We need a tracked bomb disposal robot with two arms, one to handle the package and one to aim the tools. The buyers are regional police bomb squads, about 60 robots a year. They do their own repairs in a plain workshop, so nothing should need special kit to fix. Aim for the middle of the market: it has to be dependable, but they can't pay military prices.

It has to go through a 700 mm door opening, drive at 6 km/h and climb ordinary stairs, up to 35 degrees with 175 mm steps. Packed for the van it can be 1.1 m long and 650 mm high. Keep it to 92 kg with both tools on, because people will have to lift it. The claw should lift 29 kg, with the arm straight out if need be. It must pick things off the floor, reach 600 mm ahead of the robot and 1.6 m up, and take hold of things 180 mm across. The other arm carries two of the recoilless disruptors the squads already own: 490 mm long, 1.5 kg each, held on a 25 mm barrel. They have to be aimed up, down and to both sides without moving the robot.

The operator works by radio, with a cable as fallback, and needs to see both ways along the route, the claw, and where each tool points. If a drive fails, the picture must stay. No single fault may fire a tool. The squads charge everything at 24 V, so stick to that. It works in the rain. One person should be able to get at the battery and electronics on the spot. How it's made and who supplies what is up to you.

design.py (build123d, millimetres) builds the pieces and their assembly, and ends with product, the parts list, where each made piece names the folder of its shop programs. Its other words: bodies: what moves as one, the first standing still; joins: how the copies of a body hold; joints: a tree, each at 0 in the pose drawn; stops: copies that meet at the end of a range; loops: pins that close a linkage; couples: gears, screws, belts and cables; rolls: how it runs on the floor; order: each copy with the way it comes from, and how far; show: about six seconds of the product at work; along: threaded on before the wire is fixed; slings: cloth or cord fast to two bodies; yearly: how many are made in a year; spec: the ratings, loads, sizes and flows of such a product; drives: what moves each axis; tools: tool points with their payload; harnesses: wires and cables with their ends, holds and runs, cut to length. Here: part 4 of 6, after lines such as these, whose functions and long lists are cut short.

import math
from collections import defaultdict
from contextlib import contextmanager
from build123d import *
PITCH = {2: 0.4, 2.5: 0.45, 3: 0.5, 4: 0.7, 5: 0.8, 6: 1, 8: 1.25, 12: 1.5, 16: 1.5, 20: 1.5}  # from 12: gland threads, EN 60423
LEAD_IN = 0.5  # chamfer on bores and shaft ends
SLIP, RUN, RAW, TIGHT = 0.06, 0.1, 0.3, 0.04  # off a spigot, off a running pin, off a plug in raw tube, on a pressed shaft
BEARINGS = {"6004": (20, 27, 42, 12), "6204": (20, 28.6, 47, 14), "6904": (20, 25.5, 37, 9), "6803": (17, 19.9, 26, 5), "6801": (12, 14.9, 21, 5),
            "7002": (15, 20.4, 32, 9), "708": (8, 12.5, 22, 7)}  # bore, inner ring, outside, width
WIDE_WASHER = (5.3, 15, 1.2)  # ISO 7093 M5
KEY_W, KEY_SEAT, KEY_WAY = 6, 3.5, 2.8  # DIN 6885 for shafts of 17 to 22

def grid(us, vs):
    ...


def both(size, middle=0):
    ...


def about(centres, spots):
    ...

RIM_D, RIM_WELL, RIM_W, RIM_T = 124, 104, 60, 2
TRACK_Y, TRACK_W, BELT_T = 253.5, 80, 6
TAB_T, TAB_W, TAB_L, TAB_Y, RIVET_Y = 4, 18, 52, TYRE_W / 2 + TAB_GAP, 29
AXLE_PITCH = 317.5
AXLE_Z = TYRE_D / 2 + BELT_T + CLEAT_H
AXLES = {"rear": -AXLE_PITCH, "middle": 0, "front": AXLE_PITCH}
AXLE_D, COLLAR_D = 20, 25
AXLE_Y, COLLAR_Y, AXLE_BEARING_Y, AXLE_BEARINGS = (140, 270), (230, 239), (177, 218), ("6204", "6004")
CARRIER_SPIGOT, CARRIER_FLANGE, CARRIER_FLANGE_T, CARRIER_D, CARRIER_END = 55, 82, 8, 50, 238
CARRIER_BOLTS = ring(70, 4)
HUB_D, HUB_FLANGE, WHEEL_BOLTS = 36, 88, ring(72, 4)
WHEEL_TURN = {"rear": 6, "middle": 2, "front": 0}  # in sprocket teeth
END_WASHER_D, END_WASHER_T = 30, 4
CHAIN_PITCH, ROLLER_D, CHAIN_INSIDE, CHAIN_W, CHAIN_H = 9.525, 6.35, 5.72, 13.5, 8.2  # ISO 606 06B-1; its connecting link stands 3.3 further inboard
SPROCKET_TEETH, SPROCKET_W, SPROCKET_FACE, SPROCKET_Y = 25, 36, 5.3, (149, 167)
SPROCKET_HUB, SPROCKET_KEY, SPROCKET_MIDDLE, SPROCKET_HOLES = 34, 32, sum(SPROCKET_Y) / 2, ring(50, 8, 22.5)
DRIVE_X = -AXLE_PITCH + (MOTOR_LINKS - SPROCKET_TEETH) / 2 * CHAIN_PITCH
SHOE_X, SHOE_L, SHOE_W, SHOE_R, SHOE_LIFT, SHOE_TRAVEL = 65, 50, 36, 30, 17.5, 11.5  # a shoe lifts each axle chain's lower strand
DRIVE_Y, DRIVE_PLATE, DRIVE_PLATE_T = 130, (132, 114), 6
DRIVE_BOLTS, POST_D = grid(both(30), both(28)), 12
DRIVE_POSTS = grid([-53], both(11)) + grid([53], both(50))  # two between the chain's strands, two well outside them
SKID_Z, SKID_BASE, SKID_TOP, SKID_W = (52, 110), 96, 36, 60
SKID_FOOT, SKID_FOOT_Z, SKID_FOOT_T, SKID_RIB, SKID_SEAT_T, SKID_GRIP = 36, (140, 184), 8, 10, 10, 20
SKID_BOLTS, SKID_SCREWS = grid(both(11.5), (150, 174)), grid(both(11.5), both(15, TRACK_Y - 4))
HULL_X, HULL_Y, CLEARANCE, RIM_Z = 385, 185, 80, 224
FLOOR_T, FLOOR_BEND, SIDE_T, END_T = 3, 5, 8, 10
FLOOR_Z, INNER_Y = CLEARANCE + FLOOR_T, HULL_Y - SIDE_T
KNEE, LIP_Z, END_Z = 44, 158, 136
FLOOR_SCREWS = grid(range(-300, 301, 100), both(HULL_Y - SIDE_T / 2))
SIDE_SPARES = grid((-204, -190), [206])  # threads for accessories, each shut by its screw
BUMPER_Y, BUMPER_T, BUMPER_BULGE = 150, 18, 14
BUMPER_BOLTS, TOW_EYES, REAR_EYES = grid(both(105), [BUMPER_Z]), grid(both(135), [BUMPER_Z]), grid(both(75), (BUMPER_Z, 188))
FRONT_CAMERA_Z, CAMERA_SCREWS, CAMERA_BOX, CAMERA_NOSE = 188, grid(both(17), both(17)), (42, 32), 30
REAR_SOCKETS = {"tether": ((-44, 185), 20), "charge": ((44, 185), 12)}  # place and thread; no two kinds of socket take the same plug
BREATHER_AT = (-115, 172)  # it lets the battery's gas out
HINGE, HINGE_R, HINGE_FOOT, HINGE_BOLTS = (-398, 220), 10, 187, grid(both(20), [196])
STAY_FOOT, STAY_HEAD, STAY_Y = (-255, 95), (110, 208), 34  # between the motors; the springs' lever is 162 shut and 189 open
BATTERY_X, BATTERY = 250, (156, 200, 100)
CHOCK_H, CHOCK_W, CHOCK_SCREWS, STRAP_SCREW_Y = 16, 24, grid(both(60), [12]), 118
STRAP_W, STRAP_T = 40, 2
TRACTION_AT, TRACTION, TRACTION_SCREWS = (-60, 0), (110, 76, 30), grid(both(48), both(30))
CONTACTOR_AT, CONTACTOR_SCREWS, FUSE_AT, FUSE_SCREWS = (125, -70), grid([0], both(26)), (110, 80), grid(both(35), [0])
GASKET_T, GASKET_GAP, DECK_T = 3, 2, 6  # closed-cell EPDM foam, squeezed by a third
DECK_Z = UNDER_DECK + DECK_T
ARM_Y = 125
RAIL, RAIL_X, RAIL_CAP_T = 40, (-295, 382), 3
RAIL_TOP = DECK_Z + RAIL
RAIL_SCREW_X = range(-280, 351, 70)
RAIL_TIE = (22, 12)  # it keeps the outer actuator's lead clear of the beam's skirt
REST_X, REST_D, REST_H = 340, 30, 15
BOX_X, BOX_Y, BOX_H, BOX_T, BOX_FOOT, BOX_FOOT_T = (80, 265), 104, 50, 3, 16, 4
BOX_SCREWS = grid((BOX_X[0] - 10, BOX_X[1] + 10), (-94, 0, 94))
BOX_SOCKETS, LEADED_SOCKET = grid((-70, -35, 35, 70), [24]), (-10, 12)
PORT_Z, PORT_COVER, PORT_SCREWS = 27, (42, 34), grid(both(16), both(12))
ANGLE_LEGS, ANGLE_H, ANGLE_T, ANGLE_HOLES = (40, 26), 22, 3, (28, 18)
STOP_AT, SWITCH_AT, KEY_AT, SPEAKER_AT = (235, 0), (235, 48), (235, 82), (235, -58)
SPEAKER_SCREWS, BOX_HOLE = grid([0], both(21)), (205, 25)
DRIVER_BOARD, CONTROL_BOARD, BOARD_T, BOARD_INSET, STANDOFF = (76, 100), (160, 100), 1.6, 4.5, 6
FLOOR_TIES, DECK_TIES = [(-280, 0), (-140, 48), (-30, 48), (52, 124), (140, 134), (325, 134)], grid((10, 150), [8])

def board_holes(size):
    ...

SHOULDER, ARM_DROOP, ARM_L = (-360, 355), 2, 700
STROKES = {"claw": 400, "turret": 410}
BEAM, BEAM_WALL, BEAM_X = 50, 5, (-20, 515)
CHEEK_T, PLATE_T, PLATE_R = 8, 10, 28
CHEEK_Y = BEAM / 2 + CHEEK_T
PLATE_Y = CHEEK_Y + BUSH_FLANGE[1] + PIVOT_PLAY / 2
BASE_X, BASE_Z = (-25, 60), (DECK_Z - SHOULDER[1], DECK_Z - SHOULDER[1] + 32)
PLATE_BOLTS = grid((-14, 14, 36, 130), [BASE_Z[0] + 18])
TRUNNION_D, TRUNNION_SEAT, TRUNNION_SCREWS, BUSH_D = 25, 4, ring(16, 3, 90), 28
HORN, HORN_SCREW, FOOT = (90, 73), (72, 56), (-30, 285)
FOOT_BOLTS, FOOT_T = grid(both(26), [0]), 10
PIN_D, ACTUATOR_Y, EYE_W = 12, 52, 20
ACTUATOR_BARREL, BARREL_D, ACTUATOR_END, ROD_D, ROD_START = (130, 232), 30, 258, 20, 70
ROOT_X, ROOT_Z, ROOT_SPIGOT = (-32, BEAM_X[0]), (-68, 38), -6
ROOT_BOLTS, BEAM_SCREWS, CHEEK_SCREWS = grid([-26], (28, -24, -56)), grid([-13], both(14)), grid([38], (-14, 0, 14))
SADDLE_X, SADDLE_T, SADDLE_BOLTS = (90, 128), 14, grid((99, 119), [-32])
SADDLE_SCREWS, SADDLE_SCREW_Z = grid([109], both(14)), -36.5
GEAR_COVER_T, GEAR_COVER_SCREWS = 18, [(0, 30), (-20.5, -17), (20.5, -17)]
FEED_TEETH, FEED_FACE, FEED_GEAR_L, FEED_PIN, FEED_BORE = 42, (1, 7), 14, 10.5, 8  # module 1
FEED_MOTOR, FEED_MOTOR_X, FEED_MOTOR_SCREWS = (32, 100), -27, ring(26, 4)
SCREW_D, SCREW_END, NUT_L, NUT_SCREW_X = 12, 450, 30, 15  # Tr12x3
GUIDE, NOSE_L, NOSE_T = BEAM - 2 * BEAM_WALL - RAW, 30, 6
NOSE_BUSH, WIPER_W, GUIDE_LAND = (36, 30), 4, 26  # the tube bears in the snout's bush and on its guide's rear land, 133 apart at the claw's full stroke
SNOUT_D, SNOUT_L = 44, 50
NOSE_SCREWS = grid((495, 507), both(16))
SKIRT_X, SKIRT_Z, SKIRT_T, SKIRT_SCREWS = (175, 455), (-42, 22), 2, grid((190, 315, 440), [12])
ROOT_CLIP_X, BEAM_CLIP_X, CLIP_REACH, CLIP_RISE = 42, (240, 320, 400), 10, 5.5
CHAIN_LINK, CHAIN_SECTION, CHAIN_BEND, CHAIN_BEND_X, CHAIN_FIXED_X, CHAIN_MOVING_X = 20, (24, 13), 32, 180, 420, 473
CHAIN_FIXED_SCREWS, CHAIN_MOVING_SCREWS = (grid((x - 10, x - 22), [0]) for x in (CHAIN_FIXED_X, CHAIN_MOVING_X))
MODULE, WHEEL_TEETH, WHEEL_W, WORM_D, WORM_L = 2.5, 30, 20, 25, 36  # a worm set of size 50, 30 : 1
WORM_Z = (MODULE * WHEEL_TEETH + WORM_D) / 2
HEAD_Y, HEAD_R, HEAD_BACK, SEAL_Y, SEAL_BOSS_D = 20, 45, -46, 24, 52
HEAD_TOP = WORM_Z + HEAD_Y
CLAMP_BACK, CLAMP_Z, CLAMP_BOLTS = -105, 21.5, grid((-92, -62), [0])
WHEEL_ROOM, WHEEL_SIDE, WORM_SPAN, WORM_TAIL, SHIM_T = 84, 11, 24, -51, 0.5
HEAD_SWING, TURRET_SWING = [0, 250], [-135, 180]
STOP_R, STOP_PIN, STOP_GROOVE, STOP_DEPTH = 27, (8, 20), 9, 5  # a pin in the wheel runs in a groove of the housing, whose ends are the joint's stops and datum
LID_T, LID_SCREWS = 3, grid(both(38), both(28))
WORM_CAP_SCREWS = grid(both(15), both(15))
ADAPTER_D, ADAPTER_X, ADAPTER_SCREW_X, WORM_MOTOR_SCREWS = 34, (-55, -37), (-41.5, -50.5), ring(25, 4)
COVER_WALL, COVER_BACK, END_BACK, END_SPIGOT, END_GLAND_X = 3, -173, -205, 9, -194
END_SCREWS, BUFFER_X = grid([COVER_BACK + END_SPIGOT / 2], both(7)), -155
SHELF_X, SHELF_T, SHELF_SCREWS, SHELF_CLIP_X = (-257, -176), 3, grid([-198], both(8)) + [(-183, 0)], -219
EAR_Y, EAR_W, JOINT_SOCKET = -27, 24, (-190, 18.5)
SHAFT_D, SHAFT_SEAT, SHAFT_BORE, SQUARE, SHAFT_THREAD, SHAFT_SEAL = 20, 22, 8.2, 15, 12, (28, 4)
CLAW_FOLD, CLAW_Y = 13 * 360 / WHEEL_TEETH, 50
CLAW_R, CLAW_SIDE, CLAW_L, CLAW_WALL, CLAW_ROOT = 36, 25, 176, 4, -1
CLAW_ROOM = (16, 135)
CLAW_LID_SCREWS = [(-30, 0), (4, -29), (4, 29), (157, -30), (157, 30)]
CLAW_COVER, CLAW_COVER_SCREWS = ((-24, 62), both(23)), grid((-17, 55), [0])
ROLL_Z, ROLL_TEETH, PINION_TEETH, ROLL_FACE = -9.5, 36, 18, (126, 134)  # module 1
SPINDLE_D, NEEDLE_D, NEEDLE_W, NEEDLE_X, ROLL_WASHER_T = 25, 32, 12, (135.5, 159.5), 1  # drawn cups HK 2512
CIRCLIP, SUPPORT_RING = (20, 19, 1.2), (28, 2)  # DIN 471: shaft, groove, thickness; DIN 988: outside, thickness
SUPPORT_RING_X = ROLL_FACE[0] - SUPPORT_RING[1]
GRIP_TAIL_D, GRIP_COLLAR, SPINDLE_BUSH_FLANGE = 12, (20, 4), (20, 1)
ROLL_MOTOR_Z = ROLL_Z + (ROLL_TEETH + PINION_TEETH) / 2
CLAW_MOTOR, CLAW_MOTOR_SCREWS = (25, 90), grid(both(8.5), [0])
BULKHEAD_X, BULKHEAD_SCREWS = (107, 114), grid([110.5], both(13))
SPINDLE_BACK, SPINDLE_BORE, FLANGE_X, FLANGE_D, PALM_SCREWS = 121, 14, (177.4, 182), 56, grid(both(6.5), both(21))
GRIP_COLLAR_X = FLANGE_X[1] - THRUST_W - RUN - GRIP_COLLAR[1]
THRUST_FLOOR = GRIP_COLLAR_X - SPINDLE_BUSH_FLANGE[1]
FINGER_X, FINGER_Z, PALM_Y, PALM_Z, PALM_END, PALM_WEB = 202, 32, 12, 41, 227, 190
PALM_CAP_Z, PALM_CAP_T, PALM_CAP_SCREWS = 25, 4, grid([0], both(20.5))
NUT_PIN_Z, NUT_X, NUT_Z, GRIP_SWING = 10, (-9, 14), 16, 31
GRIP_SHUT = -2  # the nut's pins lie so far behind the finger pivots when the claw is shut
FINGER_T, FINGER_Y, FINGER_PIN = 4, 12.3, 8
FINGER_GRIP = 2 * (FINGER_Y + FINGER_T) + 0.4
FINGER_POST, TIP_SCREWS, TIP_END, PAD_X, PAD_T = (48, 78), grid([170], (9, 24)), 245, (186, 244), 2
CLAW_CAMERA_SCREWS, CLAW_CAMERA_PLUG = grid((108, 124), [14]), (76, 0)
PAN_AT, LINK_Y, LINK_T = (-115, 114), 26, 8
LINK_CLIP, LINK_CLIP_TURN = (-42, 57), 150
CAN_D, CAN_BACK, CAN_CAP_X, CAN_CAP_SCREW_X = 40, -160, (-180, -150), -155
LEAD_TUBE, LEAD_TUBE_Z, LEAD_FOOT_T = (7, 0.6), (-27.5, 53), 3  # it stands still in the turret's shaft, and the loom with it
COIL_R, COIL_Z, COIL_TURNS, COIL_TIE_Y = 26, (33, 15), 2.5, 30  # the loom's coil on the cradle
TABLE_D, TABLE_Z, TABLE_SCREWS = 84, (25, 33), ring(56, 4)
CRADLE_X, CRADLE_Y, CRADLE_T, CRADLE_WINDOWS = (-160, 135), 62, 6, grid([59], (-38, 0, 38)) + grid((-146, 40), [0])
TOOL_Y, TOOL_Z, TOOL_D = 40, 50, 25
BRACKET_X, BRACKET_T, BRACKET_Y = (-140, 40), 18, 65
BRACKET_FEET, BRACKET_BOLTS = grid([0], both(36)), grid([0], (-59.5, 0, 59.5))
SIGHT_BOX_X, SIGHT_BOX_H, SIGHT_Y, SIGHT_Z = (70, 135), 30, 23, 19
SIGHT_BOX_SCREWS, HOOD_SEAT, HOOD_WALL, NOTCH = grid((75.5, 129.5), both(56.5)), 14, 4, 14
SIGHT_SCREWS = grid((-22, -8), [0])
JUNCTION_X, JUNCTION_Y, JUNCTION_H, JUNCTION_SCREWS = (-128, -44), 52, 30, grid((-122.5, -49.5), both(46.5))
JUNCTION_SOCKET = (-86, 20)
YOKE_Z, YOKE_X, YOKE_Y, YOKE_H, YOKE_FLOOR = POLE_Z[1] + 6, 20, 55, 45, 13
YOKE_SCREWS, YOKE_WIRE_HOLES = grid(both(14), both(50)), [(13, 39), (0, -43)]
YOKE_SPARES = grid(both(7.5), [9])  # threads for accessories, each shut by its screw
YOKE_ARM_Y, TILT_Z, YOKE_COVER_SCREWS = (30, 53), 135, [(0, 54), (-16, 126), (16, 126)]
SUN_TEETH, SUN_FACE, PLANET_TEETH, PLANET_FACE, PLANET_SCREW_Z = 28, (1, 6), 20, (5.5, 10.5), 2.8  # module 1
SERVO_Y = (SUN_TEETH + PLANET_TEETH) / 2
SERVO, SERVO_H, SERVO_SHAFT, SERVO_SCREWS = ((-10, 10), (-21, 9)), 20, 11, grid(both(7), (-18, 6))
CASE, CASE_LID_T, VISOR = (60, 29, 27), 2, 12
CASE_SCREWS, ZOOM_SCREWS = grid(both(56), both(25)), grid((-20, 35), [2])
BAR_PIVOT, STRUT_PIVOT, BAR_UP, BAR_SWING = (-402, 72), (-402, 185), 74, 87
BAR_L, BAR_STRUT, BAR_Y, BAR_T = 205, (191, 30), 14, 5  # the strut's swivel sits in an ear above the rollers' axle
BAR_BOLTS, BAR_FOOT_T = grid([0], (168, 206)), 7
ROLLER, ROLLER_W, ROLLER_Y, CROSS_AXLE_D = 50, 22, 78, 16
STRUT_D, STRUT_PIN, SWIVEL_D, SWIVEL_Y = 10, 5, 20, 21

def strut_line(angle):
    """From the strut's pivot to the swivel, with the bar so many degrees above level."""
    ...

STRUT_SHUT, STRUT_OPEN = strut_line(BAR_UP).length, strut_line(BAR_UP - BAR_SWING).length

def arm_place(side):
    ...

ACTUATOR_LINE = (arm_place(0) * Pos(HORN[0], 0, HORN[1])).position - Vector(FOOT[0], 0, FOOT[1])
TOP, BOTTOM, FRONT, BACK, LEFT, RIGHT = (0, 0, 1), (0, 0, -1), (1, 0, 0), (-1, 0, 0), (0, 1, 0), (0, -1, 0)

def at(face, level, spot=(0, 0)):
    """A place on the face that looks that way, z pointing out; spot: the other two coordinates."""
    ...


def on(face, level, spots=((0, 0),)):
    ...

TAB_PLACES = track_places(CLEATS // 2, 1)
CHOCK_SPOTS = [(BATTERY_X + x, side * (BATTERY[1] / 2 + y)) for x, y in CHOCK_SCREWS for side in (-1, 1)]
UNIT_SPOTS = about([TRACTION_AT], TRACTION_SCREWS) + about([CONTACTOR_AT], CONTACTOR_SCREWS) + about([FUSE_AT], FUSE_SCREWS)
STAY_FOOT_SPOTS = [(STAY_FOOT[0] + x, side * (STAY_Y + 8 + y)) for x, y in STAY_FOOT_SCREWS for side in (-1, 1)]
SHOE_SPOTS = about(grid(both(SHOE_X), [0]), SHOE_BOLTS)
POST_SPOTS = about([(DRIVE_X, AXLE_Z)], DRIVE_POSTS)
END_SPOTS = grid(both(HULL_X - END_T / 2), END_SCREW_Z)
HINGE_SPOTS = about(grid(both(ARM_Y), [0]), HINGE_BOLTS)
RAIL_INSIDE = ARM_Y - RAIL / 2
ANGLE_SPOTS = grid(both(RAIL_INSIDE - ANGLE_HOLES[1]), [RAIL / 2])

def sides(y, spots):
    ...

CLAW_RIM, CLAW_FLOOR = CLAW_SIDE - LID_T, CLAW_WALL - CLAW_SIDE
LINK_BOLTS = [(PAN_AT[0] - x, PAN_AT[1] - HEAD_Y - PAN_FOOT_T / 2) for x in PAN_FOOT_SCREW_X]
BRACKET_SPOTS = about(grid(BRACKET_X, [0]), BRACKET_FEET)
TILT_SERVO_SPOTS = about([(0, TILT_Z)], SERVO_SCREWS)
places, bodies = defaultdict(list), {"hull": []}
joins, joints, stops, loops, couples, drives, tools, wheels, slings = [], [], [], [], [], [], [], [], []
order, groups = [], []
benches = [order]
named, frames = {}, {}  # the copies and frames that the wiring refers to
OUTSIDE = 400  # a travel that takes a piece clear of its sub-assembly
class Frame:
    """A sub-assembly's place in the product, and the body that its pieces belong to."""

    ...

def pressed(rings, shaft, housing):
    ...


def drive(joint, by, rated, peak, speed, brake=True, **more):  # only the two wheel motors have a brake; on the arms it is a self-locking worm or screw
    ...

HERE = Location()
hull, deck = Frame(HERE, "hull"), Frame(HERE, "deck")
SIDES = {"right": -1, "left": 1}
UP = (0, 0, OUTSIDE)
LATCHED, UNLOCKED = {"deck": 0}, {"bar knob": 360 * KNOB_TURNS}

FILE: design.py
def fit_hull():
    right = hull.put("Hull side", Pos(0, -HULL_Y, 0), TOP)
    ends = [hull.put("Front plate", Pos(HULL_X, 0, 0), LEFT), hull.put("Rear plate", Pos(-HULL_X, 0, 0), LEFT)]
    left = hull.put("Hull side", Pos(0, INNER_Y, 0), LEFT)
    hull.screws("Button", 5, 20, sides(HULL_Y, END_SPOTS))
    hull.screws("Button", 5, 12, sides(HULL_Y, SIDE_SPARES))
    floor = hull.put("Hull floor", HERE, BOTTOM)
    # The screws carry the load; the glue is polyurethane sealant, which also beds the carriers, the lids and what stands on the deck
    joins.extend([a, b, "glue"] for a, b in grid((right, left), (*ends, floor)) + grid(ends, [floor]))
    hull.screws("Button", 4, 12, on(BOTTOM, CLEARANCE, FLOOR_SCREWS))
    nose = hull.sub(Pos(HULL_X + FLOOR_T, 0, 0))
    nose.put("Bumper", HERE, FRONT)
    nose.screws("Cap", 8, 25, on(FRONT, BUMPER_T - 8, BUMPER_BOLTS))
    nose.each("Tow eye", [p * Rot(0, 0, 90) for p in on(FRONT, BUMPER_T, TOW_EYES)])
    hull.device("front camera", "Drive camera", at(FRONT, HULL_X - END_T, (0, FRONT_CAMERA_Z)), (-20, 0, 0), UP)
    hull.screws("Button", 3, 16, on(FRONT, HULL_X, about([(0, FRONT_CAMERA_Z)], CAMERA_SCREWS)))
    for name, (spot, m) in REAR_SOCKETS.items():
        hull.device(f"{name} socket", f"{name.capitalize()} socket", at(BACK, -HULL_X, spot))
    hull.put("Breather", at(BACK, -HULL_X, BREATHER_AT))
    hull.each("Hinge lug", [Pos(0, y, 0) for y in both(ARM_Y)], BACK)
    hull.screws("Cap", 6, 20, on(BACK, HINGE[0] - HINGE_R + 14, HINGE_SPOTS))
    for side in SIDES.values():
        inward, face = (0, -side, 0), INNER_Y - SHOE_W
        hull.each("Chain shoe", [Pos(x, 0, 0) * Rot(0, 0, 90 - 90 * side) for x in both(SHOE_X)], TOP)
        hull.each("Shoe washer", on(inward, side * face, SHOE_SPOTS), TOP)
        hull.screws("Hex", 8, 45, on(inward, side * (face - 2), SHOE_SPOTS), TOP)


def in_mesh(side, x, teeth_on=0):
    """Turns a sprocket at x so that its gaps meet the chain's pins."""
    return Rot(0, 0, -side * (90 + (x / CHAIN_PITCH + teeth_on) * 360 / SPROCKET_TEETH))

def axle_frame(name, which):
    side = SIDES[name]
    place = at((0, side, 0), 0, (AXLES[which], AXLE_Z))
    return hull.sub(place), hull.sub(place * in_mesh(side, AXLES[which], WHEEL_TURN[which]), f"{name} {which} wheel")


def fit_drive(name):
    side, sprockets = SIDES[name], {}
    out = (0, side, 0)
    for which in AXLES:
        fixed, wheel = axle_frame(name, which)
        with fixed.aside(f"{name} {which} axle", TOP):
            carrier = fixed.put("Bearing carrier", HERE)
            inner, outer = (fixed.bearing(size, Pos(0, 0, y), wheel.body) for size, y in zip(AXLE_BEARINGS, AXLE_BEARING_Y))
            fixed.step(outer, TOP)
            wheel.put("Bearing spacer", Pos(0, 0, AXLE_BEARING_Y[0] + BEARINGS["6204"][3]), BOTTOM)
            fixed.step(inner, BOTTOM)
            joins.append([fixed.put("Axle seal", Pos(0, 0, COLLAR_Y[0] + 0.5)), carrier, "press"])
            axle = wheel.put("Axle", HERE)
        for rings in (inner, outer):
            pressed(rings, axle, carrier)
        fixed.screws("Cap", 6, 16, on(TOP, HULL_Y + CARRIER_FLANGE_T, CARRIER_BOLTS))

        def inside(piece, y, reach=45):
            copy = wheel.add(piece, Pos(0, 0, y))
            hull.step([copy], (0, -side * reach, 0), UP)
            return copy
        inside("Sprocket ring", SPROCKET_MIDDLE + SPROCKET_W / 2)
        hull.step([wheel.add("Key 6x32", Pos(AXLE_D / 2 - KEY_SEAT, 0, SPROCKET_MIDDLE))], wheel.way((20, 0, 0)), UP)
        sprockets[which] = inside("Sprocket", SPROCKET_MIDDLE)
        inside("End washer", AXLE_Y[0] - END_WASHER_T, 5)
        hull.sub(body=wheel.body).screws("Button", 8, 16, on((0, -side, 0), side * (AXLE_Y[0] - END_WASHER_T), [(AXLES[which], AXLE_Z)]), TOP)
        hull.joint(wheel.body, "hinge", wheel.body, LEFT, (AXLES[which], side * TRACK_Y, AXLE_Z))
    motor = hull.sub(at(out, side * DRIVE_Y, (DRIVE_X, AXLE_Z)))
    output = motor.sub(in_mesh(side, DRIVE_X), f"{name} motor shaft")
    with hull.aside(f"{name} drive", (0, -side * 5, 0), UP):
        motor.put("Motor plate", HERE)
        pair = motor.unit(f"{name} drive", "Drive gearmotor", "Drive shaft", HERE, output.body, in_mesh(side, DRIVE_X).orientation.Z)
        motor.screws("Button", 6, 16, on(TOP, DRIVE_PLATE_T, DRIVE_BOLTS))
        motor.each("Motor post", on(TOP, DRIVE_PLATE_T, DRIVE_POSTS))
        motor.screws("Cap", 6, 16, on(BOTTOM, 0, DRIVE_POSTS))
        end = SPROCKET_Y[0] + SPROCKET_W / 2 - DRIVE_Y
        pinion = output.put("Motor sprocket", Pos(0, 0, end - SPROCKET_W / 2))
        output.put("End washer", Pos(0, 0, end))
        output.screws("Button", 8, 16, on(TOP, end + END_WASHER_T))
    hull.screws("Button", 6, 20, on(out, side * HULL_Y, POST_SPOTS))
    hull.joint(output.body, "hinge", output.body, LEFT, (DRIVE_X, side * DRIVE_Y, AXLE_Z))
    rear, middle, front = (f"{name} {which} wheel" for which in AXLES)
    for piece, turn, row, follower, driver, between in (
            ("Axle chain", 0, 1, middle, rear, [sprockets["middle"], sprockets["rear"]]),
            ("Axle chain", 180, 0, front, middle, [sprockets["front"], sprockets["middle"]]),
            ("Motor chain", 0, 0, output.body, rear, [pinion, sprockets["rear"]])):
        chain = hull.add(piece, Pos(0, side * SPROCKET_Y[row], AXLE_Z) * Rot(0, 0, turn) * at(RIGHT, 0))
        order.append({"put": [chain], "in_place": "opened"})
        couples.append({"follows": follower, "drive": driver, "between": between, "belt": chain})
    drive(rear, pair, 30, 90, 870)


def fit_wheels(name):
    side = SIDES[name]
    axles = [axle_frame(name, which)[1] for which in AXLES]
    for wheel in axles:
        wheel.put("Key 6x28", Pos(AXLE_D / 2 - KEY_SEAT, 0, (COLLAR_Y[1] + AXLE_Y[1]) / 2), (10, 0, 0), UP)
        wheel.put("Wheel hub", HERE)
    track = hull.sub(Pos(0, side * TRACK_Y, AXLE_Z))
    with track.aside(f"{name} track", (0, side, 0)):  # the deflated wheels lie in the track, and go on with it
        carcass, rubber = track.put("Track carcass", HERE, LEFT), track.put("Track", HERE, LEFT)
        joins.append([rubber, carcass, "glue"])  # cold-vulcanising cement; each tab's rivets pass through both
        for wheel in axles:
            pair = [wheel.add("Tyre", Pos(0, 0, TRACK_Y)), wheel.add("Split rim", Pos(0, 0, TRACK_Y))]
            wheel.step(pair, TOP)
            if wheel is axles[0]:  # all three tyres roll, on the inside of the track; the chains turn the other two
                wheels.append([wheel.body, pair[0]])
        for gap in map(track.sub, TAB_PLACES):
            washers = [gap.put("Rivet washer", at(BOTTOM, 0, (0, edge * RIVET_Y)), (0, edge, 0)) for edge in SIDES.values()]
            guide = gap.put("Guide tab", HERE)
            for washer, rivet in zip(washers, gap.each("Track rivet", on(TOP, BELT_T + TAB_T, grid([0], both(RIVET_Y))))):
                joins.extend([rivet, held, "stake"] for held in (guide, rubber, washer))
    for wheel in axles:
        wheel.screws("Hex", 8, 16, on(TOP, TRACK_Y + RIM_T, WHEEL_BOLTS))
        wheel.put("End washer", Pos(0, 0, AXLE_Y[1]))
        wheel.screws("Button", 8, 16, on(TOP, AXLE_Y[1] + END_WASHER_T))
    for x in both(AXLE_PITCH / 2):
        skid = hull.sub(Pos(x, 0, 0) * Rot(0, 0, 90 - 90 * side))
        with skid.aside(f"{name} skid at {x:.0f}", (0, 5, 0), (0, 0, 23), (0, OUTSIDE, 0)):
            skid.put("Skid bracket", HERE)
            skid.put("Skid", HERE, BOTTOM)
            skid.each("Wide washer", on(BOTTOM, SKID_Z[1] - SKID_GRIP, SKID_SCREWS))
            skid.screws("Cap", 5, 30, on(BOTTOM, SKID_Z[1] - SKID_GRIP - WIDE_WASHER[2], SKID_SCREWS))
        skid.screws("Cap", 5, 16, on(LEFT, HULL_Y + SKID_FOOT_T, SKID_BOLTS))


def fit_power():
    floor = hull.sub(Pos(0, 0, FLOOR_Z))
    floor.device("traction", "Traction controller", Pos(*TRACTION_AT))
    floor.device("contactor", "Contactor", Pos(*CONTACTOR_AT))
    floor.device("fuse block", "Fuse block", Pos(*FUSE_AT))
    floor.each("Battery chock", [Pos(BATTERY_X, 0) * Rot(0, 0, turn) * Pos(0, BATTERY[1] / 2) for turn in (0, 180)])
    hull.screws("Button", 4, 10, on(BOTTOM, CLEARANCE, UNIT_SPOTS + CHOCK_SPOTS))
    hull.each("Stay foot", [Pos(STAY_FOOT[0], 0, STAY_FOOT[1]) * Rot(0, 0, turn) * Pos(0, STAY_Y + 8, 0) for turn in (0, 180)])
    hull.screws("Button", 5, 12, on(BOTTOM, CLEARANCE, STAY_FOOT_SPOTS))
    for k, place in enumerate(on(TOP, FLOOR_Z, FLOOR_TIES)):
        hull.tie(f"floor tie {k}", "Hull floor-1", place)


def fit_battery():
    floor = hull.sub(Pos(0, 0, FLOOR_Z))
    floor.device("battery", "Battery", Pos(BATTERY_X, 0))
    floor.put("Battery strap", Pos(BATTERY_X, 0))
    floor.each("Small knob", on(TOP, CHOCK_H + STRAP_T, grid([BATTERY_X], both(STRAP_SCREW_Y))))


def aim(origin, line):
    """A place whose z lies along line, in the xz plane, and whose y is the product's."""
    return Pos(origin[0], 0, origin[1]) * Rot(0, math.degrees(math.atan2(line.X, line.Z)), 0)


def fit_bar():
    bar = hull.sub(Pos(BAR_PIVOT[0], 0, BAR_PIVOT[1]) * Rot(0, 0, 180) * Rot(0, -BAR_UP, 0), "anti-flip bar")
    strut = hull.sub(aim(STRUT_PIVOT, strut_line(BAR_UP)), "bar strut")
    swivel = strut.sub(Pos(0, 0, STRUT_SHUT) * at(LEFT, 0) * Rot(0, 0, 90), "bar swivel")
    hull.put("Bar bracket", HERE, BACK)
    hull.screws("Cap", 6, 16, on(BACK, -HULL_X - BAR_FOOT_T, BAR_BOLTS))
    rod = strut.put("Strut", HERE)
    stop = strut.put("Spring pin 3x18", at(LEFT, -9, (0, STRUT_SHUT - SWIVEL_D / 2 - 1.5)))
    joins.extend([[hull.put("Grooved pin 5x26", at(LEFT, -13, STRUT_PIVOT), (0, 30, 0), (-OUTSIDE, 0, 0)), "Bar bracket-1", "press"], [stop, rod, "press"]])
    slider = swivel.add("Strut swivel")
    strut.step([slider], TOP)
    end = strut.put("Strut end", Pos(0, 0, STRUT_OPEN + SWIVEL_D / 2))
    hull.step([bar.add("Bar plate", Pos(0, BAR_Y, 0))], (0, -12, 0), (-OUTSIDE, 0, 0))
    bar.put("Roller axle", at(LEFT, 0, (BAR_L, 0)), RIGHT)
    hull.step([bar.add("Bar plate", Pos(0, -BAR_Y - BAR_T, 0))], (0, ROLLER_Y + 12, 0), (-OUTSIDE, 0, 0))
    lock = swivel.put("Strut knob", Pos(0, 0, SWIVEL_Y), body="bar knob")
    for side in SIDES.values():
        bar.put("Roller spacer", at((0, side, 0), side * (BAR_Y + BAR_T + 0.2), (BAR_L, 0)))
        hub = bar.sub(at((0, side, 0), side * ROLLER_Y, (BAR_L, 0)))
        hub.put("Roller", Pos(0, 0, 0.2))
        hub.put("Wide washer", Pos(0, 0, ROLLER_W + 0.4))
        hub.screws("Button", 5, 12, on(TOP, ROLLER_W + 1.6))
    grip = 2 * (BAR_Y + BAR_T) + 0.2
    hull.pin("Bar pin", 6, at(LEFT, grip / 2, BAR_PIVOT), grip)
    hull.each("Tow eye", [at(BACK, -HULL_X - FLOOR_T * (z < LIP_Z), (y, z)) * Rot(0, 0, 90) for y, z in REAR_EYES])
    swivel.joint("bar knob", "screw", "bar knob", TOP, (0, 0, SWIVEL_Y), pitch=PITCH[6], range=[0, UNLOCKED["bar knob"]], comes_out=True)
    hull.joint("anti-flip bar", "hinge", bar.body, RIGHT, (BAR_PIVOT[0], 0, BAR_PIVOT[1]), range=[0, BAR_SWING], holds_by=[lock, rod], after=UNLOCKED)
    hull.joint("bar strut", "hinge", strut.body, RIGHT, (STRUT_PIVOT[0], 0, STRUT_PIVOT[1]))
    strut.joint("bar swivel", "slide", swivel.body, TOP, (0, 0, STRUT_SHUT))
    loops.append({"between": [swivel.body, bar.body], "at": swivel.point(), "axis": LEFT})
    stops.extend([{"joint": "anti-flip bar", "at": 0, "between": [slider, stop]}, {"joint": "anti-flip bar", "at": BAR_SWING, "between": [slider, end]}])


def fit_worm_drive(box, joint, housing_piece, open_side, shaft_piece, motor_piece, motor_shaft_piece, output):
    """A worm stage of 30 : 1 with its gearmotor. Returns the motor's case and shaft."""
    shut_side, worm_body = (0, -open_side[1], 0), f"{joint} worm"
    turn = -CLAW_FOLD if output == "claw" else 0
    housing = box.put(housing_piece, HERE)
    rear, front = (box.bearing("7002", at(face, face[0] * WORM_SPAN, (0, WORM_Z)), worm_body) for face in (BACK, FRONT))
    deep, near = (box.bearing("6904", at(face, face[1] * WHEEL_SIDE), output) for face in (shut_side, open_side))
    box.step(rear, FRONT)
    box.step(deep, open_side)
    spindle = box.sub(Rot(0, turn, 0) * at(LEFT, 0), output)
    with box.aside(f"{joint} wheel", open_side):
        shaft = spindle.put(shaft_piece, HERE)
        for angle in (0, 180):
            spindle.sub(Rot(0, 0, angle)).put("Key 6x18", Pos(SHAFT_SEAT / 2 - KEY_SEAT, 0, 0), FRONT)
        wheel = spindle.put("Worm wheel", HERE)
        stop = box.put("Grooved pin 8x20", at(shut_side, shut_side[1] * (WHEEL_SIDE + STOP_DEPTH - 0.5 - STOP_PIN[1]), (STOP_R, 0)), body=output)
    worm = box.put("Worm", at(FRONT, 0, (0, WORM_Z)), body=worm_body)
    benches[-1][-1].update(lead=math.pi * MODULE, at=box.point(0, 0, WORM_Z))  # the worm screws in through the wheel's throat; the room is then packed with grease
    box.step(front, FRONT)
    box.put("Worm shim", at(FRONT, WORM_SPAN + BEARINGS["7002"][3], (0, WORM_Z)))  # made up from 0.2 to 0.9 so that the worm turns without end play
    box.put("Worm cap", at(FRONT, HEAD_R, (0, WORM_Z)))
    box.screws("Button", 3, 8, on(FRONT, HEAD_R + LID_T, about([(0, WORM_Z)], WORM_CAP_SCREWS)))
    box.step(near, open_side)
    lid = box.put("Gear lid", Rot(0, 0, 90 + 90 * open_side[1]) * at(RIGHT, -HEAD_Y))
    box.screws("Button", 3, 10, on(open_side, open_side[1] * SEAL_Y, LID_SCREWS))
    for face, wall in ((shut_side, housing), (open_side, lid)):
        joins.append([box.put("Shaft seal", at(face, face[1] * (SEAL_Y - SHAFT_SEAL[1]))), wall, "press"])
    for rings, inner, outer in ((rear, worm, housing), (front, worm, housing), (deep, shaft, housing), (near, shaft, lid)):
        pressed(rings, inner, outer)
    joins.extend([[wheel, shaft, "press"], [stop, wheel, "press"]])
    stops.extend({"joint": joint, "at": end, "between": [stop, housing]} for end in (TURRET_SWING if output == "cradle" else HEAD_SWING))
    line = box.sub(at(FRONT, 0, (0, WORM_Z)))
    with line.aside(f"{joint} motor", BOTTOM):
        line.put("Motor adapter", HERE)
        pair = line.unit(joint, motor_piece, motor_shaft_piece, Pos(0, 0, ADAPTER_X[0]), worm_body)
        line.screws("Sunk", 3, 25, on(TOP, ADAPTER_X[1], WORM_MOTOR_SCREWS))
    box.screws("Button", 4, 10, sides(HEAD_Y, [(ADAPTER_SCREW_X[0], WORM_Z)]))
    box.joint(worm_body, "hinge", worm_body, FRONT, (0, 0, WORM_Z))
    couples.append({"follows": worm_body, "drive": joint, "ratio": -WHEEL_TEETH, "between": [worm, wheel]})
    return pair


def fit_gear_head(head, name, joint, shaft_piece, output):
    pair = fit_worm_drive(head, joint, "Gear head", RIGHT, shaft_piece, "Head gearmotor", "Head motor shaft", output)
    cover = head.sub(Pos(0, 0, WORM_Z))
    cover.put("Motor cover", HERE, BACK)
    cover.screws("Button", 4, 10, sides(HEAD_Y, [(ADAPTER_SCREW_X[1], 0)]))
    cover.put("Cover end", HERE, BACK)
    cover.screws("Button", 4, 8, sides(HEAD_Y, END_SCREWS))
    cover.put("Head buffer", at(TOP, HEAD_Y, (BUFFER_X, 0)))
    named[f"{name} head gland"] = cover.gland(12, at(RIGHT, -HEAD_Y, (END_GLAND_X, 0)))
    shelf = head.sub(Pos(0, 0, HEAD_TOP))
    shelf.put("Chain shelf", HERE)
    shelf.device(f"{name} joint socket", "Joint socket", at(RIGHT, EAR_Y, JOINT_SOCKET))
    shelf.put("Lock nut M12x1.5", at(LEFT, EAR_Y + SHELF_T, JOINT_SOCKET))
    shelf.screws("Button", 3, 8, on(TOP, SHELF_T, SHELF_SCREWS))
    named[f"{name} shelf clip"] = shelf.clip(name, at(TOP, SHELF_T, (SHELF_CLIP_X, CLIP_REACH)) * Rot(0, 0, 180), 10)
    shelf.put("Lock nut M4", at(BOTTOM, 0, (SHELF_CLIP_X, CLIP_REACH)))
    frames[f"{name} head"] = head
    return pair


def fit_finger(palm, name, turn):
    side = palm.sub(Rot(turn, 0, 0) * Pos(FINGER_X, 0, 0))
    finger, outer = side.sub(body=name), FINGER_Y + FINGER_T
    with finger.aside(name, TOP):
        tip = finger.put("Finger tip", HERE)
        joins.append([finger.put("Finger pad", HERE, BOTTOM), tip, "glue"])
        plate = finger.put("Finger plate", Pos(0, FINGER_T / 2 - outer, 0), RIGHT)
        finger.put("Finger post", at(LEFT, -FINGER_Y, FINGER_POST))
        finger.put("Finger plate", Pos(0, outer - FINGER_T / 2, 0), LEFT)
        finger.screws("Button", 4, 12, sides(outer, TIP_SCREWS + [FINGER_POST]))
    side.pin("Finger pin", 6, at(RIGHT, -FINGER_GRIP / 2, (0, FINGER_Z)) * Rot(0, 0, 180), FINGER_GRIP)
    side.joint(name, "hinge", name, RIGHT, (0, 0, FINGER_Z), **({} if turn else {"range": [0, GRIP_SWING], "after": LATCHED}))
    finger.joint(f"{name} blocks", "slide", f"{name} blocks", TOP, (GRIP_SHUT, 0, NUT_PIN_Z))
    loops.append({"between": [f"{name} blocks", "grip nut"], "at": side.point(GRIP_SHUT, 0, NUT_PIN_Z), "axis": side.way(LEFT)})


def fit_claw(head):
    claw = frames["claw"] = head.sub(Pos(0, CLAW_Y, 0) * Rot(0, -CLAW_FOLD, 0), "claw")
    axis = claw.sub(at(FRONT, 0, (0, ROLL_Z)))
    palm = claw.sub(Pos(0, 0, ROLL_Z), "palm")
    with claw.aside("claw", LEFT):
        housing = claw.put("Claw housing", HERE)
        for piece, x in (("Pinion bush", CLAW_ROOM[1]), ("Core plug", CLAW_L - LEAD_IN)):
            joins.append([claw.put(piece, at(FRONT, x, (0, ROLL_MOTOR_Z))), housing, "press"])
        for piece, x in (*grid(["Needle bearing"], NEEDLE_X), ("Roll seal", CLAW_L - SHAFT_SEAL[1])):
            joins.append([axis.put(piece, Pos(0, 0, x)), housing, "press"])
        axis.put("Roll washer", Pos(0, 0, ROLL_FACE[1]), FRONT, body="palm")
        gear = axis.put("Roll gear", HERE, FRONT, body="palm")
        with claw.aside("hand", FRONT):
            spindle = axis.put("Roll spindle", HERE, body="palm")
            joins.append([axis.put("Spindle bush", Pos(0, 0, THRUST_FLOOR), body="palm"), spindle, "press"])
            screw = axis.put("Grip screw", HERE, body="grip screw")
            axis.put("Thrust bearing", Pos(0, 0, GRIP_COLLAR_X + GRIP_COLLAR[1]), body="grip screw")
            hand = palm.put("Palm", HERE, FRONT)
            palm.screws("Sunk", 4, 12, on(BACK, FLANGE_X[0], PALM_SCREWS))
            axis.put("Roll washer", Pos(0, 0, FLANGE_X[0] - ROLL_WASHER_T), BOTTOM, body="palm")
        axis.put("Support ring", Pos(0, 0, SUPPORT_RING_X), (0, 0, -15), (OUTSIDE, 0, 0), body="palm")
        joins.append([axis.put("Circlip 20", Pos(0, 0, SUPPORT_RING_X - CIRCLIP[2]), (0, 0, -15), (OUTSIDE, 0, 0), body="palm"), spindle, "snap"])
        slider = palm.sub(Pos(FINGER_X + GRIP_SHUT, 0, 0), "grip nut")
        nut = slider.put("Grip nut", HERE, FRONT)
        for name, z in (("grip", NUT_PIN_Z), ("second finger", -NUT_PIN_Z)):
            slider.sub(body=f"{name} blocks").each("Grip block", sides(PALM_Y + RUN, [(0, z)]))
            slider.pin("Finger pin", 6, at(RIGHT, -FINGER_GRIP / 2, (0, z)) * Rot(0, 0, 180), FINGER_GRIP)
        cap = palm.put("Palm cap", Pos(PALM_END, 0, 0), FRONT)
        palm.screws("Button", 4, 12, on(FRONT, PALM_END + PALM_CAP_T, PALM_CAP_SCREWS))
        fit_finger(palm, "grip", 0)
        fit_finger(palm, "second finger", 180)
        journal = claw.sub(at(FRONT, 0, (0, ROLL_MOTOR_Z)))
        pinion = journal.put("Roll pinion", HERE, (0, 0, -22), (OUTSIDE, 0, 0), body="roll pinion")
        with claw.aside("claw motors", LEFT):  # the tangs slide sideways into their slots
            claw.put("Claw bulkhead", HERE)
            grip = claw.unit("grip", "Grip gearmotor", "Grip motor shaft", at(FRONT, BULKHEAD_X[0], (0, ROLL_Z)), "grip screw")
            roll = claw.unit("claw roll", "Roll gearmotor", "Roll motor shaft", at(FRONT, BULKHEAD_X[0], (0, ROLL_MOTOR_Z)), "roll pinion")
            claw.screws("Sunk", 3, 12, on(FRONT, BULKHEAD_X[1], about(grid([0], (ROLL_Z, ROLL_MOTOR_Z)), CLAW_MOTOR_SCREWS)))
        claw.screws("Button", 4, 10, on(TOP, CLAW_R, BULKHEAD_SCREWS) + on(BOTTOM, -CLAW_R, BULKHEAD_SCREWS))
    named["claw nut"] = claw.put("Thin nut M12x1", at(LEFT, CLAW_ROOT))
    with claw.aside("claw lid", LEFT):
        claw.put("Claw lid", HERE)
        claw.device("claw camera", "Claw camera", Pos(0, CLAW_SIDE, 0), LEFT)
        claw.screws("Button", 3, 8, on(RIGHT, CLAW_RIM, CLAW_CAMERA_SCREWS))
    claw.screws("Button", 3, 8, on(LEFT, CLAW_SIDE, CLAW_LID_SCREWS))
    claw.put("Claw cover", Pos(0, CLAW_SIDE, 0), LEFT)
    claw.screws("Button", 3, 6, on(LEFT, CLAW_SIDE + LID_T, CLAW_COVER_SCREWS))
    stops.append({"joint": "grip", "at": GRIP_SWING, "between": [nut, cap]})
    axis.joint("claw roll", "hinge", "palm", TOP, (0, 0, CLAW_L), after={"wrist": 90})
    claw.joint("roll pinion", "hinge", "roll pinion", FRONT, (SPINDLE_BACK, 0, ROLL_MOTOR_Z))
    palm.joint("grip nut", "slide", "grip nut", FRONT, (FINGER_X, 0, 0))
    palm.joint("grip screw", "hinge", "grip screw", FRONT, (CLAW_L, 0, 0))
    couples.append({"follows": "roll pinion", "drive": "claw roll", "ratio": -ROLL_TEETH / PINION_TEETH, "between": [pinion, gear]})
    couples.append({"follows": "grip screw", "drive": "grip nut", "ratio": -360 / PITCH[8], "between": [screw, nut]})
    drive("claw roll", roll, 15, 22, 44, brake=False)
    drive("grip", grip, 75, 90, 2.8, **{"with": "claw roll"})  # the grip motor stands in the housing and turns along with the roll
    tools.append({"on": hand, "at": palm.point(FINGER_X + sum(PAD_X) / 2), "payload_kg": 29})  # midway between the pads


def fit_cradle(cradle):
    with cradle.aside("cradle", TOP):
        cradle.put("Cradle", HERE)
        cradle.each("Tool bracket", [Pos(x, 0, 0) for x in BRACKET_X])
        cradle.screws("Button", 6, 16, on(BOTTOM, 0, BRACKET_SPOTS))
        for key, y in (("coil tie", COIL_TIE_Y), ("sight tie", -COIL_TIE_Y)):
            cradle.tie(key, "Cradle-1", at(TOP, CRADLE_T, (0, y)))
    cradle.screws("Button", 5, 12, on(TOP, CRADLE_T, TABLE_SCREWS))


def load_cradle(cradle):
    for x in (SIGHT_BOX_X[0] + HOOD_WALL / 2, JUNCTION_X[1] - HOOD_WALL / 2):
        joins.append([cradle.put("Lead seal", Pos(x, 0, CRADLE_T)), "Cradle-1", "glue"])
    with cradle.aside("sight", TOP):
        cradle.put("Sight housing", HERE)
        for name, side in SIDES.items():
            place = Pos(SIGHT_BOX_X[1] - HOOD_WALL, side * SIGHT_Y, SIGHT_Z)
            cradle.device(f"{name} sight", "Sight module", place, (-6, 0, 0), (0, 0, -OUTSIDE))
            cradle.sub(place).screws("Button", 3, 8, on(TOP, CRADLE_T + SIGHT_BOX_H - SIGHT_Z, SIGHT_SCREWS))
    with cradle.aside("junction box", TOP):
        cradle.put("Junction box", HERE)
        for name, side in SIDES.items():
            cradle.device(f"{name} tool socket", "Panel socket", at((0, side, 0), side * JUNCTION_Y, JUNCTION_SOCKET))
    cradle.screws("Cap", 4, 20, on(TOP, CRADLE_T + HOOD_SEAT, SIGHT_BOX_SCREWS + JUNCTION_SCREWS))
    barrels = cradle.each("Disruptor", on(FRONT, 0, grid(both(TOOL_Y), [TOOL_Z])), TOP)
    clamps = cradle.each("Tool clamp", [Pos(x, 0, 0) for x in BRACKET_X])
    cradle.screws("Cap", 5, 30, on(TOP, TOOL_Z + TOOL_D / 2 + 7, about(grid(BRACKET_X, [0]), BRACKET_BOLTS)))
    joins.extend([clamp, barrel, "clamp"] for clamp in clamps for barrel in barrels)


def fit_turret(head):
    turret = frames["turret"] = head.sub(body="turret")
    box = turret.sub(Location(Plane((PAN_AT[0], 0, PAN_AT[1]), x_dir=BACK, z_dir=LEFT)))
    cradle = frames["cradle"] = turret.sub(Pos(PAN_AT[0], 0, PAN_AT[1] + TABLE_Z[1]), "cradle")
    for side in SIDES.values():
        turret.put("Turret link", Pos(0, side * (LINK_Y + LINK_T / 2), 0), (0, side, 0))
    turret.each("Thin nut M12x1", sides(LINK_Y + LINK_T, [(0, 0)]))
    with turret.aside("turret gearbox", TOP):
        pair = fit_worm_drive(box, "turret rotation", "Turret housing", LEFT, "Turret shaft", "Turret gearmotor", "Turret motor shaft", "cradle")
        box.put("Motor can", at(FRONT, 0, (0, WORM_Z)), BACK)
        box.screws("Button", 4, 10, sides(HEAD_Y, [(ADAPTER_SCREW_X[1], WORM_Z)]))
        with box.aside("lead tube", RIGHT):
            foot = box.put("Lead tube foot", at(LEFT, LEAD_TUBE_Z[0]))
            named["lead tube"] = box.put("Lead tube", at(LEFT, 0))
        joins.extend([[foot, "Turret housing-1", "press"], [named["lead tube"], foot, "braze"]])
        cradle.put("Turntable", HERE)
        cradle.put("Thin nut M12x1", HERE)
    turret.screws("Button", 5, 16, sides(LINK_Y + LINK_T, LINK_BOLTS))
    named["link clip"] = turret.clip("tilt loop", at(RIGHT, -LINK_Y - LINK_T, LINK_CLIP) * Rot(0, 0, LINK_CLIP_TURN), 8)
    fit_cradle(cradle)
    with box.aside("can cap", BACK):
        box.put("Can cap", at(FRONT, 0, (0, WORM_Z)))
        named["can gland"] = box.gland(12, at(BACK, CAN_CAP_X[0], (0, WORM_Z)))
    box.screws("Button", 4, 8, sides(HEAD_Y, [(CAN_CAP_SCREW_X, WORM_Z)]))
    load_cradle(cradle)
    box.joint("turret rotation", "hinge", "cradle", LEFT, range=TURRET_SWING, after={**LATCHED, "turret shoulder": 45})
    drive("turret rotation", pair, 23, 28, 20)


def fit_telescope(arm, name):
    tube = arm.sub(body=f"{name} tube")
    joint, screw_body, motor_body = f"{name} telescope", f"{name} lead screw", f"{name} feed motor"
    with arm.aside(f"{name} tube", BACK, travel=800):
        tube.put("Inner tube", HERE)
        guide = tube.put(f"{name.capitalize()} tube guide", HERE, BACK)
        pair = [tube.add("Lead nut", at(FRONT, 0)), arm.add("Lead screw", at(FRONT, 0), screw_body)]
        arm.step(pair, BACK, travel=600)
        tube.screws("Sunk", 4, 12, on(TOP, GUIDE / 2 - 0.3, [(NUT_SCREW_X, 0)]) + on(BOTTOM, 0.3 - GUIDE / 2, [(NUT_SCREW_X, 0)]))
    named[f"{name} beam"] = arm.put("Beam", HERE, FRONT, travel=800)
    with arm.aside(f"{name} nose", FRONT):
        nose = arm.put("Nose guide", Pos(BEAM_X[1], 0, 0), FRONT)
        for piece, depth in (("Nose bush", WIPER_W + NOSE_BUSH[1]), ("Wiper", WIPER_W)):
            joins.append([arm.put(piece, at(FRONT, BEAM_X[1] + SNOUT_L - depth)), nose, "press"])
    arm.screws("Button", 3, 10, sides(BEAM / 2, NOSE_SCREWS))
    front = arm.bearing("708", at(BACK, ROOT_SPIGOT), screw_body)
    rear = arm.bearing("708", at(FRONT, ROOT_X[0]), screw_body)
    half_tooth = 180 / FEED_TEETH
    with arm.aside(f"{name} root", BACK):
        root = arm.put("Root block", HERE)
        arm.step(front, FRONT)
        arm.step(rear, BACK)
        motor = arm.unit(joint, "Feed gearmotor", "Feed motor shaft", at(BACK, FEED_MOTOR_X, (0, -FEED_TEETH)) * Rot(0, 0, 90), motor_body, half_tooth - 90)
        arm.screws("Sunk", 3, 12, on(BACK, ROOT_X[0], about([(0, -FEED_TEETH)], FEED_MOTOR_SCREWS)))
    arm.screws("Button", 5, 12, on(TOP, BEAM / 2, BEAM_SCREWS))
    gears = []
    for body, z, turn in ((screw_body, 0, 0), (motor_body, -FEED_TEETH, half_tooth)):
        hub = arm.sub(at(BACK, ROOT_X[0], (0, z)) * Rot(0, 0, turn), body)
        gears.append(hub.put("Feed gear", HERE))
        joins.append([hub.put("Spring pin 3x18", at(FRONT, -9, (0, FEED_PIN))), gears[-1], "press"])
        arm.joint(body, "hinge", body, FRONT, (ROOT_X[0], 0, z))
    arm.put("Gear cover", HERE, BACK)
    arm.screws("Cap", 3, 25, on(BACK, ROOT_X[0] - GEAR_COVER_T, GEAR_COVER_SCREWS))
    for rings in (front, rear):
        pressed(rings, pair[1], root)
    arm.joint(joint, "slide", tube.body, FRONT, (BEAM_X[1], 0, 0), range=[0, STROKES[name]])
    stops.extend([{"joint": joint, "at": 0, "between": [pair[0], root]}, {"joint": joint, "at": STROKES[name], "between": [guide, nose]}])
    couples.append({"follows": screw_body, "drive": joint, "ratio": -360 / 3, "between": pair[::-1], "unit": True})
    couples.append({"follows": motor_body, "drive": screw_body, "ratio": -1, "between": gears[::-1]})
    drive(joint, motor, 1300, 1800, 14)  # 2.1 N m on a lead of 3 at 30%; bush and land drag with about 790 N when the level arm holds its payload right out
    return tube


def fit_arm(name, side):
    arm = frames[f"{name} arm"] = Frame(arm_place(side), f"{name} beam")
    tube = fit_telescope(arm, name)
    head = tube.sub(Pos(ARM_L, 0, 0))
    head.put("Tube plug", at(FRONT, 0))
    with head.aside(f"{name} head", FRONT):
        if name == "claw":
            pair = fit_gear_head(head, name, "wrist", "Wrist shaft", "claw")
            head.joint("wrist", "hinge", "claw", LEFT, range=HEAD_SWING, after={**LATCHED, "claw shoulder": 15, "claw telescope": 300})
        else:
            pair = fit_gear_head(head, name, "turret tilt", "Tilt shaft", "turret")
            head.joint("turret tilt", "hinge", "turret", LEFT, range=HEAD_SWING, after={**LATCHED, "turret shoulder": 45, "turret telescope": 100})
        drive(joints[-1]["name"], pair, 150, 175, 7.5)  # 13 N m x 30 x 0.39 (lead angle 5.7 degrees, friction 0.13, bearings 0.95); the payload in the pads and the claw ask 123
    head.screws("Button", 8, 16, sides(HEAD_Y, CLAMP_BOLTS))
    named[f"{name} root clip"] = arm.clip(name, at(TOP, BEAM / 2, (ROOT_CLIP_X, -CLIP_REACH)))
    for k, x in enumerate(BEAM_CLIP_X):
        named[f"{name} beam clip {k}"] = arm.clip(name, at(BOTTOM, -BEAM / 2, (x, 0)) * Rot(0, 0, 90 - 90 * side))
    named[f"{name} chain clip"] = arm.clip(name, at(TOP, BEAM / 2, (CHAIN_FIXED_X + 8, -CLIP_REACH)))
    skirt_y = side * (BEAM / 2 + SKIRT_T)
    arm.put("Beam skirt", Pos(0, skirt_y - side * SKIRT_T / 2, 0), (0, side, 0))
    arm.screws("Button", 4, 6, on((0, side, 0), skirt_y, SKIRT_SCREWS))
    chain = named[f"{name} chain"] = arm.put("Energy chain", HERE)
    slings.append([chain, arm.body, tube.body])
    arm.each("Button screw M4x6", on(TOP, BEAM / 2 + 1.5, CHAIN_FIXED_SCREWS), (0, 0, 22), (0, OUTSIDE, 0))
    tube.screws("Button", 4, 10, on(TOP, HEAD_TOP + SHELF_T + 1.5, CHAIN_MOVING_SCREWS))
    tube.each("Lock nut M4", on(BOTTOM, HEAD_TOP, CHAIN_MOVING_SCREWS), (0, 0, -10), (0, OUTSIDE, 0))
    (fit_claw if name == "claw" else fit_turret)(head)
    arm.put("Right cheek", HERE, RIGHT)
    arm.put("Beam saddle", HERE, LEFT)
    arm.screws("Button", 4, 16, on(BOTTOM, SADDLE_SCREW_Z, SADDLE_SCREWS))
    arm.put("Horn block", HERE, LEFT)
    arm.put("Left cheek", HERE, LEFT)
    arm.screws("Sunk", 6, 16, sides(CHEEK_Y, ROOT_BOLTS))
    arm.screws("Sunk", 4, 12, sides(CHEEK_Y, CHEEK_SCREWS))
    arm.screws("Sunk", 6, 20, sides(CHEEK_Y, SADDLE_BOLTS + [HORN_SCREW]))
    stand = deck.sub(Pos(SHOULDER[0], side * ARM_Y, SHOULDER[1]))
    for hand, way in SIDES.items():
        face = (0, way, 0)
        cheek = f"{hand.capitalize()} cheek-{len(places['Beam'])}"
        joins.append([arm.put("Pivot bush", at(face, way * CHEEK_Y)), cheek, "press"])
        stand.put("Trunnion", at(face, way * (PLATE_Y + TRUNNION_SEAT)) * Rot(0, 0, 90 + 90 * way))
        stand.put(f"{hand.capitalize()} shoulder plate", Pos(0, way * (PLATE_Y + PLATE_T / 2), 0), face)
        stand.screws("Button", 4, 16, on(face, way * (PLATE_Y + PLATE_T), TRUNNION_SCREWS))
    base = stand.put("Shoulder base", HERE, BOTTOM)
    joins.append([stand.put("Base gasket", at(BOTTOM, BASE_Z[0] + GASKET_GAP)), base, "glue"])
    stand.screws("Button", 8, 20, sides(PLATE_Y + PLATE_T, PLATE_BOLTS))
    named[f"{name} base gland"] = stand.gland(16, at(BACK, BASE_X[0], (0, sum(BASE_Z) / 2)))

def fit_actuators(name, side):
    middle = deck.sub(Pos(0, side * ARM_Y, 0) * aim(FOOT, ACTUATOR_LINE))
    cases, rods = middle.sub(body=f"{name} actuators"), middle.sub(body=f"{name} actuator rods")
    horn = frames[f"{name} arm"].sub(Pos(HORN[0], 0, HORN[1]))
    for frame in (middle, horn):
        frame.each("Pin spacer", sides(CHEEK_Y + 0.1, [(0, 0)]), TOP)
    for hand, way in SIDES.items():
        place = Pos(0, way * ACTUATOR_Y, 0)
        parts = [cases.add(f"Actuator {part}", place) for part in ("case", "barrel", "collar")] + [rods.add("Actuator rod", place)]
        middle.step(parts, (0, way * 30, 0), (0, 0, OUTSIDE))
        named[f"{name} {hand} actuator"], frames[f"{name} {hand} actuator"] = parts[0], cases.sub(place)
    grip = 2 * ACTUATOR_Y + EYE_W + 0.4
    for frame in (middle, horn):
        frame.pin("Actuator pin", 9, at((0, side, 0), side * grip / 2), grip)
    joint = f"{name} shoulder"
    deck.joint(joint, "hinge", horn.body, RIGHT, (SHOULDER[0], side * ARM_Y, SHOULDER[1]), range=[0, 100], after=LATCHED)
    middle.joint(cases.body, "hinge", cases.body, LEFT)
    cases.joint(rods.body, "slide", rods.body, TOP, (0, 0, ACTUATOR_END))
    loops.append({"between": [rods.body, horn.body], "at": horn.point(), "axis": LEFT})
    drive(joint, [parts[0], parts[-1]], 535, 620, 6)  # two actuators of 2,500 N share it; their lever is 107 mm stowed, 116 at best and 46 at 100 degrees


def fit_rail(side):
    rail = deck.sub(Pos(0, side * ARM_Y, 0))
    with rail.aside(f"rail at {side * ARM_Y}", TOP):
        section = rail.put("Rail", Pos(0, 0, DECK_Z + RAIL / 2))
        feet = about([(FOOT[0], 0)], FOOT_BOLTS)
        nuts = on(BOTTOM, DECK_Z, grid(RAIL_SCREW_X, [0])) + on(TOP, RAIL_TOP, feet + [(REST_X, 0)])
        nuts.append(at((0, -side, 0), -side * RAIL / 2, (BOX_X[1] + ANGLE_HOLES[0], DECK_Z + RAIL / 2)))
        rail.step([rail.add("Slot nut", place) for place in nuts], FRONT, travel=800)
        cap = at(FRONT, RAIL_X[1], (0, DECK_Z + RAIL / 2))
        rail.put("Rail cap", cap)
        rail.screws("Button", 8, 16, [cap * Pos(0, 0, RAIL_CAP_T)])
        rail.put("Actuator foot", Pos(FOOT[0], 0, FOOT[1]))
        rail.screws("Cap", 6, 20, on(TOP, RAIL_TOP + FOOT_T, feet))
        rail.put("Arm rest", Pos(REST_X, 0, RAIL_TOP))
        rail.tie(f"rail tie {side}", section, at(TOP, RAIL_TOP, (RAIL_TIE[0], side * RAIL_TIE[1])) * Rot(0, 0, 90))


def fit_board(key, piece, size, place):
    """A board on four stand-offs that screw into the deck."""
    seat_frame = deck.sub(place)
    seat_frame.step([seat_frame.add("Stand off", p) for p in on(TOP, 0, board_holes(size))], TOP)
    seat_frame.device(key, piece, Pos(0, 0, STANDOFF))
    seat_frame.screws("Button", 3, 6, on(TOP, STANDOFF + BOARD_T, board_holes(size)))


def fit_deck_box():
    box = deck.sub(Pos(0, 0, DECK_Z))
    joins.append([box.put("Box gasket", HERE), "Deck-1", "glue"])
    with box.aside("deck box", TOP):
        box.put("Deck box", HERE)
        port = box.sub(at(FRONT, BOX_X[1], (0, PORT_Z)))
        joins.append([port.put("Port cover", HERE), "Deck box-1", "glue"])  # bedded on the hull's polyurethane sealant
        port.screws("Button", 3, 6, on(TOP, LID_T, PORT_SCREWS))
        for key, piece, spot in (("stop", "Stop button", STOP_AT), ("switch", "Power switch", SWITCH_AT), ("key", "Key switch", KEY_AT)):
            box.device(key, piece, at(TOP, BOX_H, spot))
            box.put("Thin nut M16x1.5", at(BOTTOM, BOX_H - BOX_T, spot))
        box.device("speaker", "Speaker", at(BOTTOM, BOX_H - BOX_T, SPEAKER_AT))
        box.screws("Button", 3, 8, on(TOP, BOX_H, about([SPEAKER_AT], SPEAKER_SCREWS)))
        for k, spot in enumerate(BOX_SOCKETS):
            box.device(f"box socket {k}", "Actuator socket", at(BACK, BOX_X[0], spot))
            box.put("Lock nut M12x1.5", at(FRONT, BOX_X[0] + BOX_T, spot), (10, 0, 0), (0, 0, -OUTSIDE))
    box.screws("Button", 4, 10, on(TOP, BOX_FOOT_T, BOX_SCREWS))
    for side in SIDES.values():
        box.put("Box angle", Pos(BOX_X[1], side * RAIL_INSIDE, RAIL / 2) * Rot(90 + 90 * side, 0, 0), TOP)
        box.screws("Button", 6, 12, on((0, -side, 0), side * (RAIL_INSIDE - ANGLE_T), [(BOX_X[1] + ANGLE_HOLES[0], RAIL / 2)]), TOP)
    box.screws("Button", 4, 8, on(FRONT, BOX_X[1] + ANGLE_T, ANGLE_SPOTS))


def fit_camera(camera):
    x, y, z = CASE
    with camera.aside("zoom camera", RIGHT):
        case = camera.put("Camera case", HERE)
        trunnion = camera.put("Tilt trunnion", at(RIGHT, -y))
        joins.extend([[trunnion, case, "press"], [camera.put("Camera window", at(FRONT, x - 2)), case, "glue"]])
        camera.device("zoom camera", "Zoom camera", HERE)
        camera.screws("Button", 3, 8, on(BOTTOM, -z, ZOOM_SCREWS))
    return trunnion


def fit_camera_head(pole):
    post_frame = pole.sub(Pos(0, 0, YOKE_Z))
    yoke = frames["yoke"] = post_frame.sub(body="yoke")
    camera = yoke.sub(Pos(0, 0, TILT_Z), "camera")
    spindle = post_frame.put("Pan spindle", HERE)
    ring_parts = named["slip ring"] = [post_frame.add("Slip ring"), yoke.add("Slip ring rotor")]
    yoke.step(ring_parts, TOP)
    joins.append([ring_parts[0], spindle, "glue"])
    lower, upper = (yoke.bearing("6803", Pos(0, 0, z), pole.body) for z in (0, YOKE_FLOOR - BEARINGS["6803"][3]))
    yoke.step(lower, TOP)
    base = yoke.put("Yoke base", HERE)
    yoke.step(upper, TOP)
    sun = post_frame.put("Pan gear", Pos(0, 0, YOKE_FLOOR))
    post_frame.screws("Set", 3, 5, on(BACK, -BEARINGS["6803"][0] / 2 - 5, [(0, YOKE_FLOOR + 9.5)]))
    yoke.screws("Button", 4, 6, on(BACK, -YOKE_X, [(0, YOKE_FLOOR + 9.5)]))
    face, half_tooth = at(BOTTOM, YOKE_H - SERVO_H, (0, SERVO_Y)), 180 / PLANET_TEETH
    with yoke.aside("pan servo", TOP):
        pan = yoke.unit("camera pan", "Servo", "Servo shaft", face, "pan pinion", half_tooth)
        planet = yoke.sub(face * Rot(0, 0, half_tooth) * Pos(0, 0, 0.5), "pan pinion")
        pinion = planet.put("Pan pinion", HERE)
        planet.screws("Set", 3, 5, on(LEFT, 7, [(0, PLANET_SCREW_Z)]))
    yoke.put("Yoke lid", Pos(0, 0, YOKE_H))
    yoke.screws("Button", 2.5, 8, on(TOP, YOKE_H + LID_T, [(x, SERVO_Y - y) for x, y in SERVO_SCREWS if y > 0]))
    yoke.screws("Button", 2.5, 8, on(TOP, YOKE_H + LID_T))
    yoke.put("Servo arm", HERE)
    tilt = yoke.unit("camera tilt", "Servo", "Servo shaft", at(RIGHT, YOKE_ARM_Y[1] - SERVO_H, (0, TILT_Z)), "camera")
    trunnion = fit_camera(camera)
    rings = yoke.bearing("6801", at(RIGHT, -YOKE_ARM_Y[0], (0, TILT_Z)), "camera")
    yoke.step(rings, RIGHT)
    pressed(rings, trunnion, yoke.put("Bearing arm", HERE, RIGHT))
    yoke.screws("Cap", 3, 30, on(BOTTOM, 24, YOKE_SCREWS))
    yoke.screws("Sunk", 3, 12, sides(YOKE_Y, YOKE_SPARES))
    yoke.put("Servo cover", Pos(0, YOKE_ARM_Y[1], 0), LEFT)
    yoke.put("Arm cover", Pos(0, -YOKE_Y, 0), RIGHT)
    yoke.screws("Button", 2.5, 8, on(LEFT, YOKE_Y, TILT_SERVO_SPOTS))
    yoke.screws("Button", 3, 8, sides(YOKE_Y, YOKE_COVER_SCREWS))
    camera.put("Camera visor", Pos(0, 0, CASE[2]))
    camera.screws("Button", 3, 8, on(TOP, CASE[2] + CASE_LID_T, CASE_SCREWS))
    for pair in (lower, upper):
        pressed(pair, spindle, base)
    post_frame.joint("camera pan", "hinge", "yoke", TOP)
    yoke.joint("pan pinion", "hinge", "pan pinion", TOP, (0, SERVO_Y, YOKE_FLOOR))
    yoke.joint("camera tilt", "hinge", "camera", LEFT, (0, 0, TILT_Z), range=[-90, 90])
    couples.append({"follows": "pan pinion", "drive": "camera pan", "ratio": SUN_TEETH / PLANET_TEETH, "between": [pinion, sun]})
    drive("camera pan", pan, 0.5, 1.4, 45, brake=False)
    drive("camera tilt", tilt, 0.35, 1, 30, brake=False)
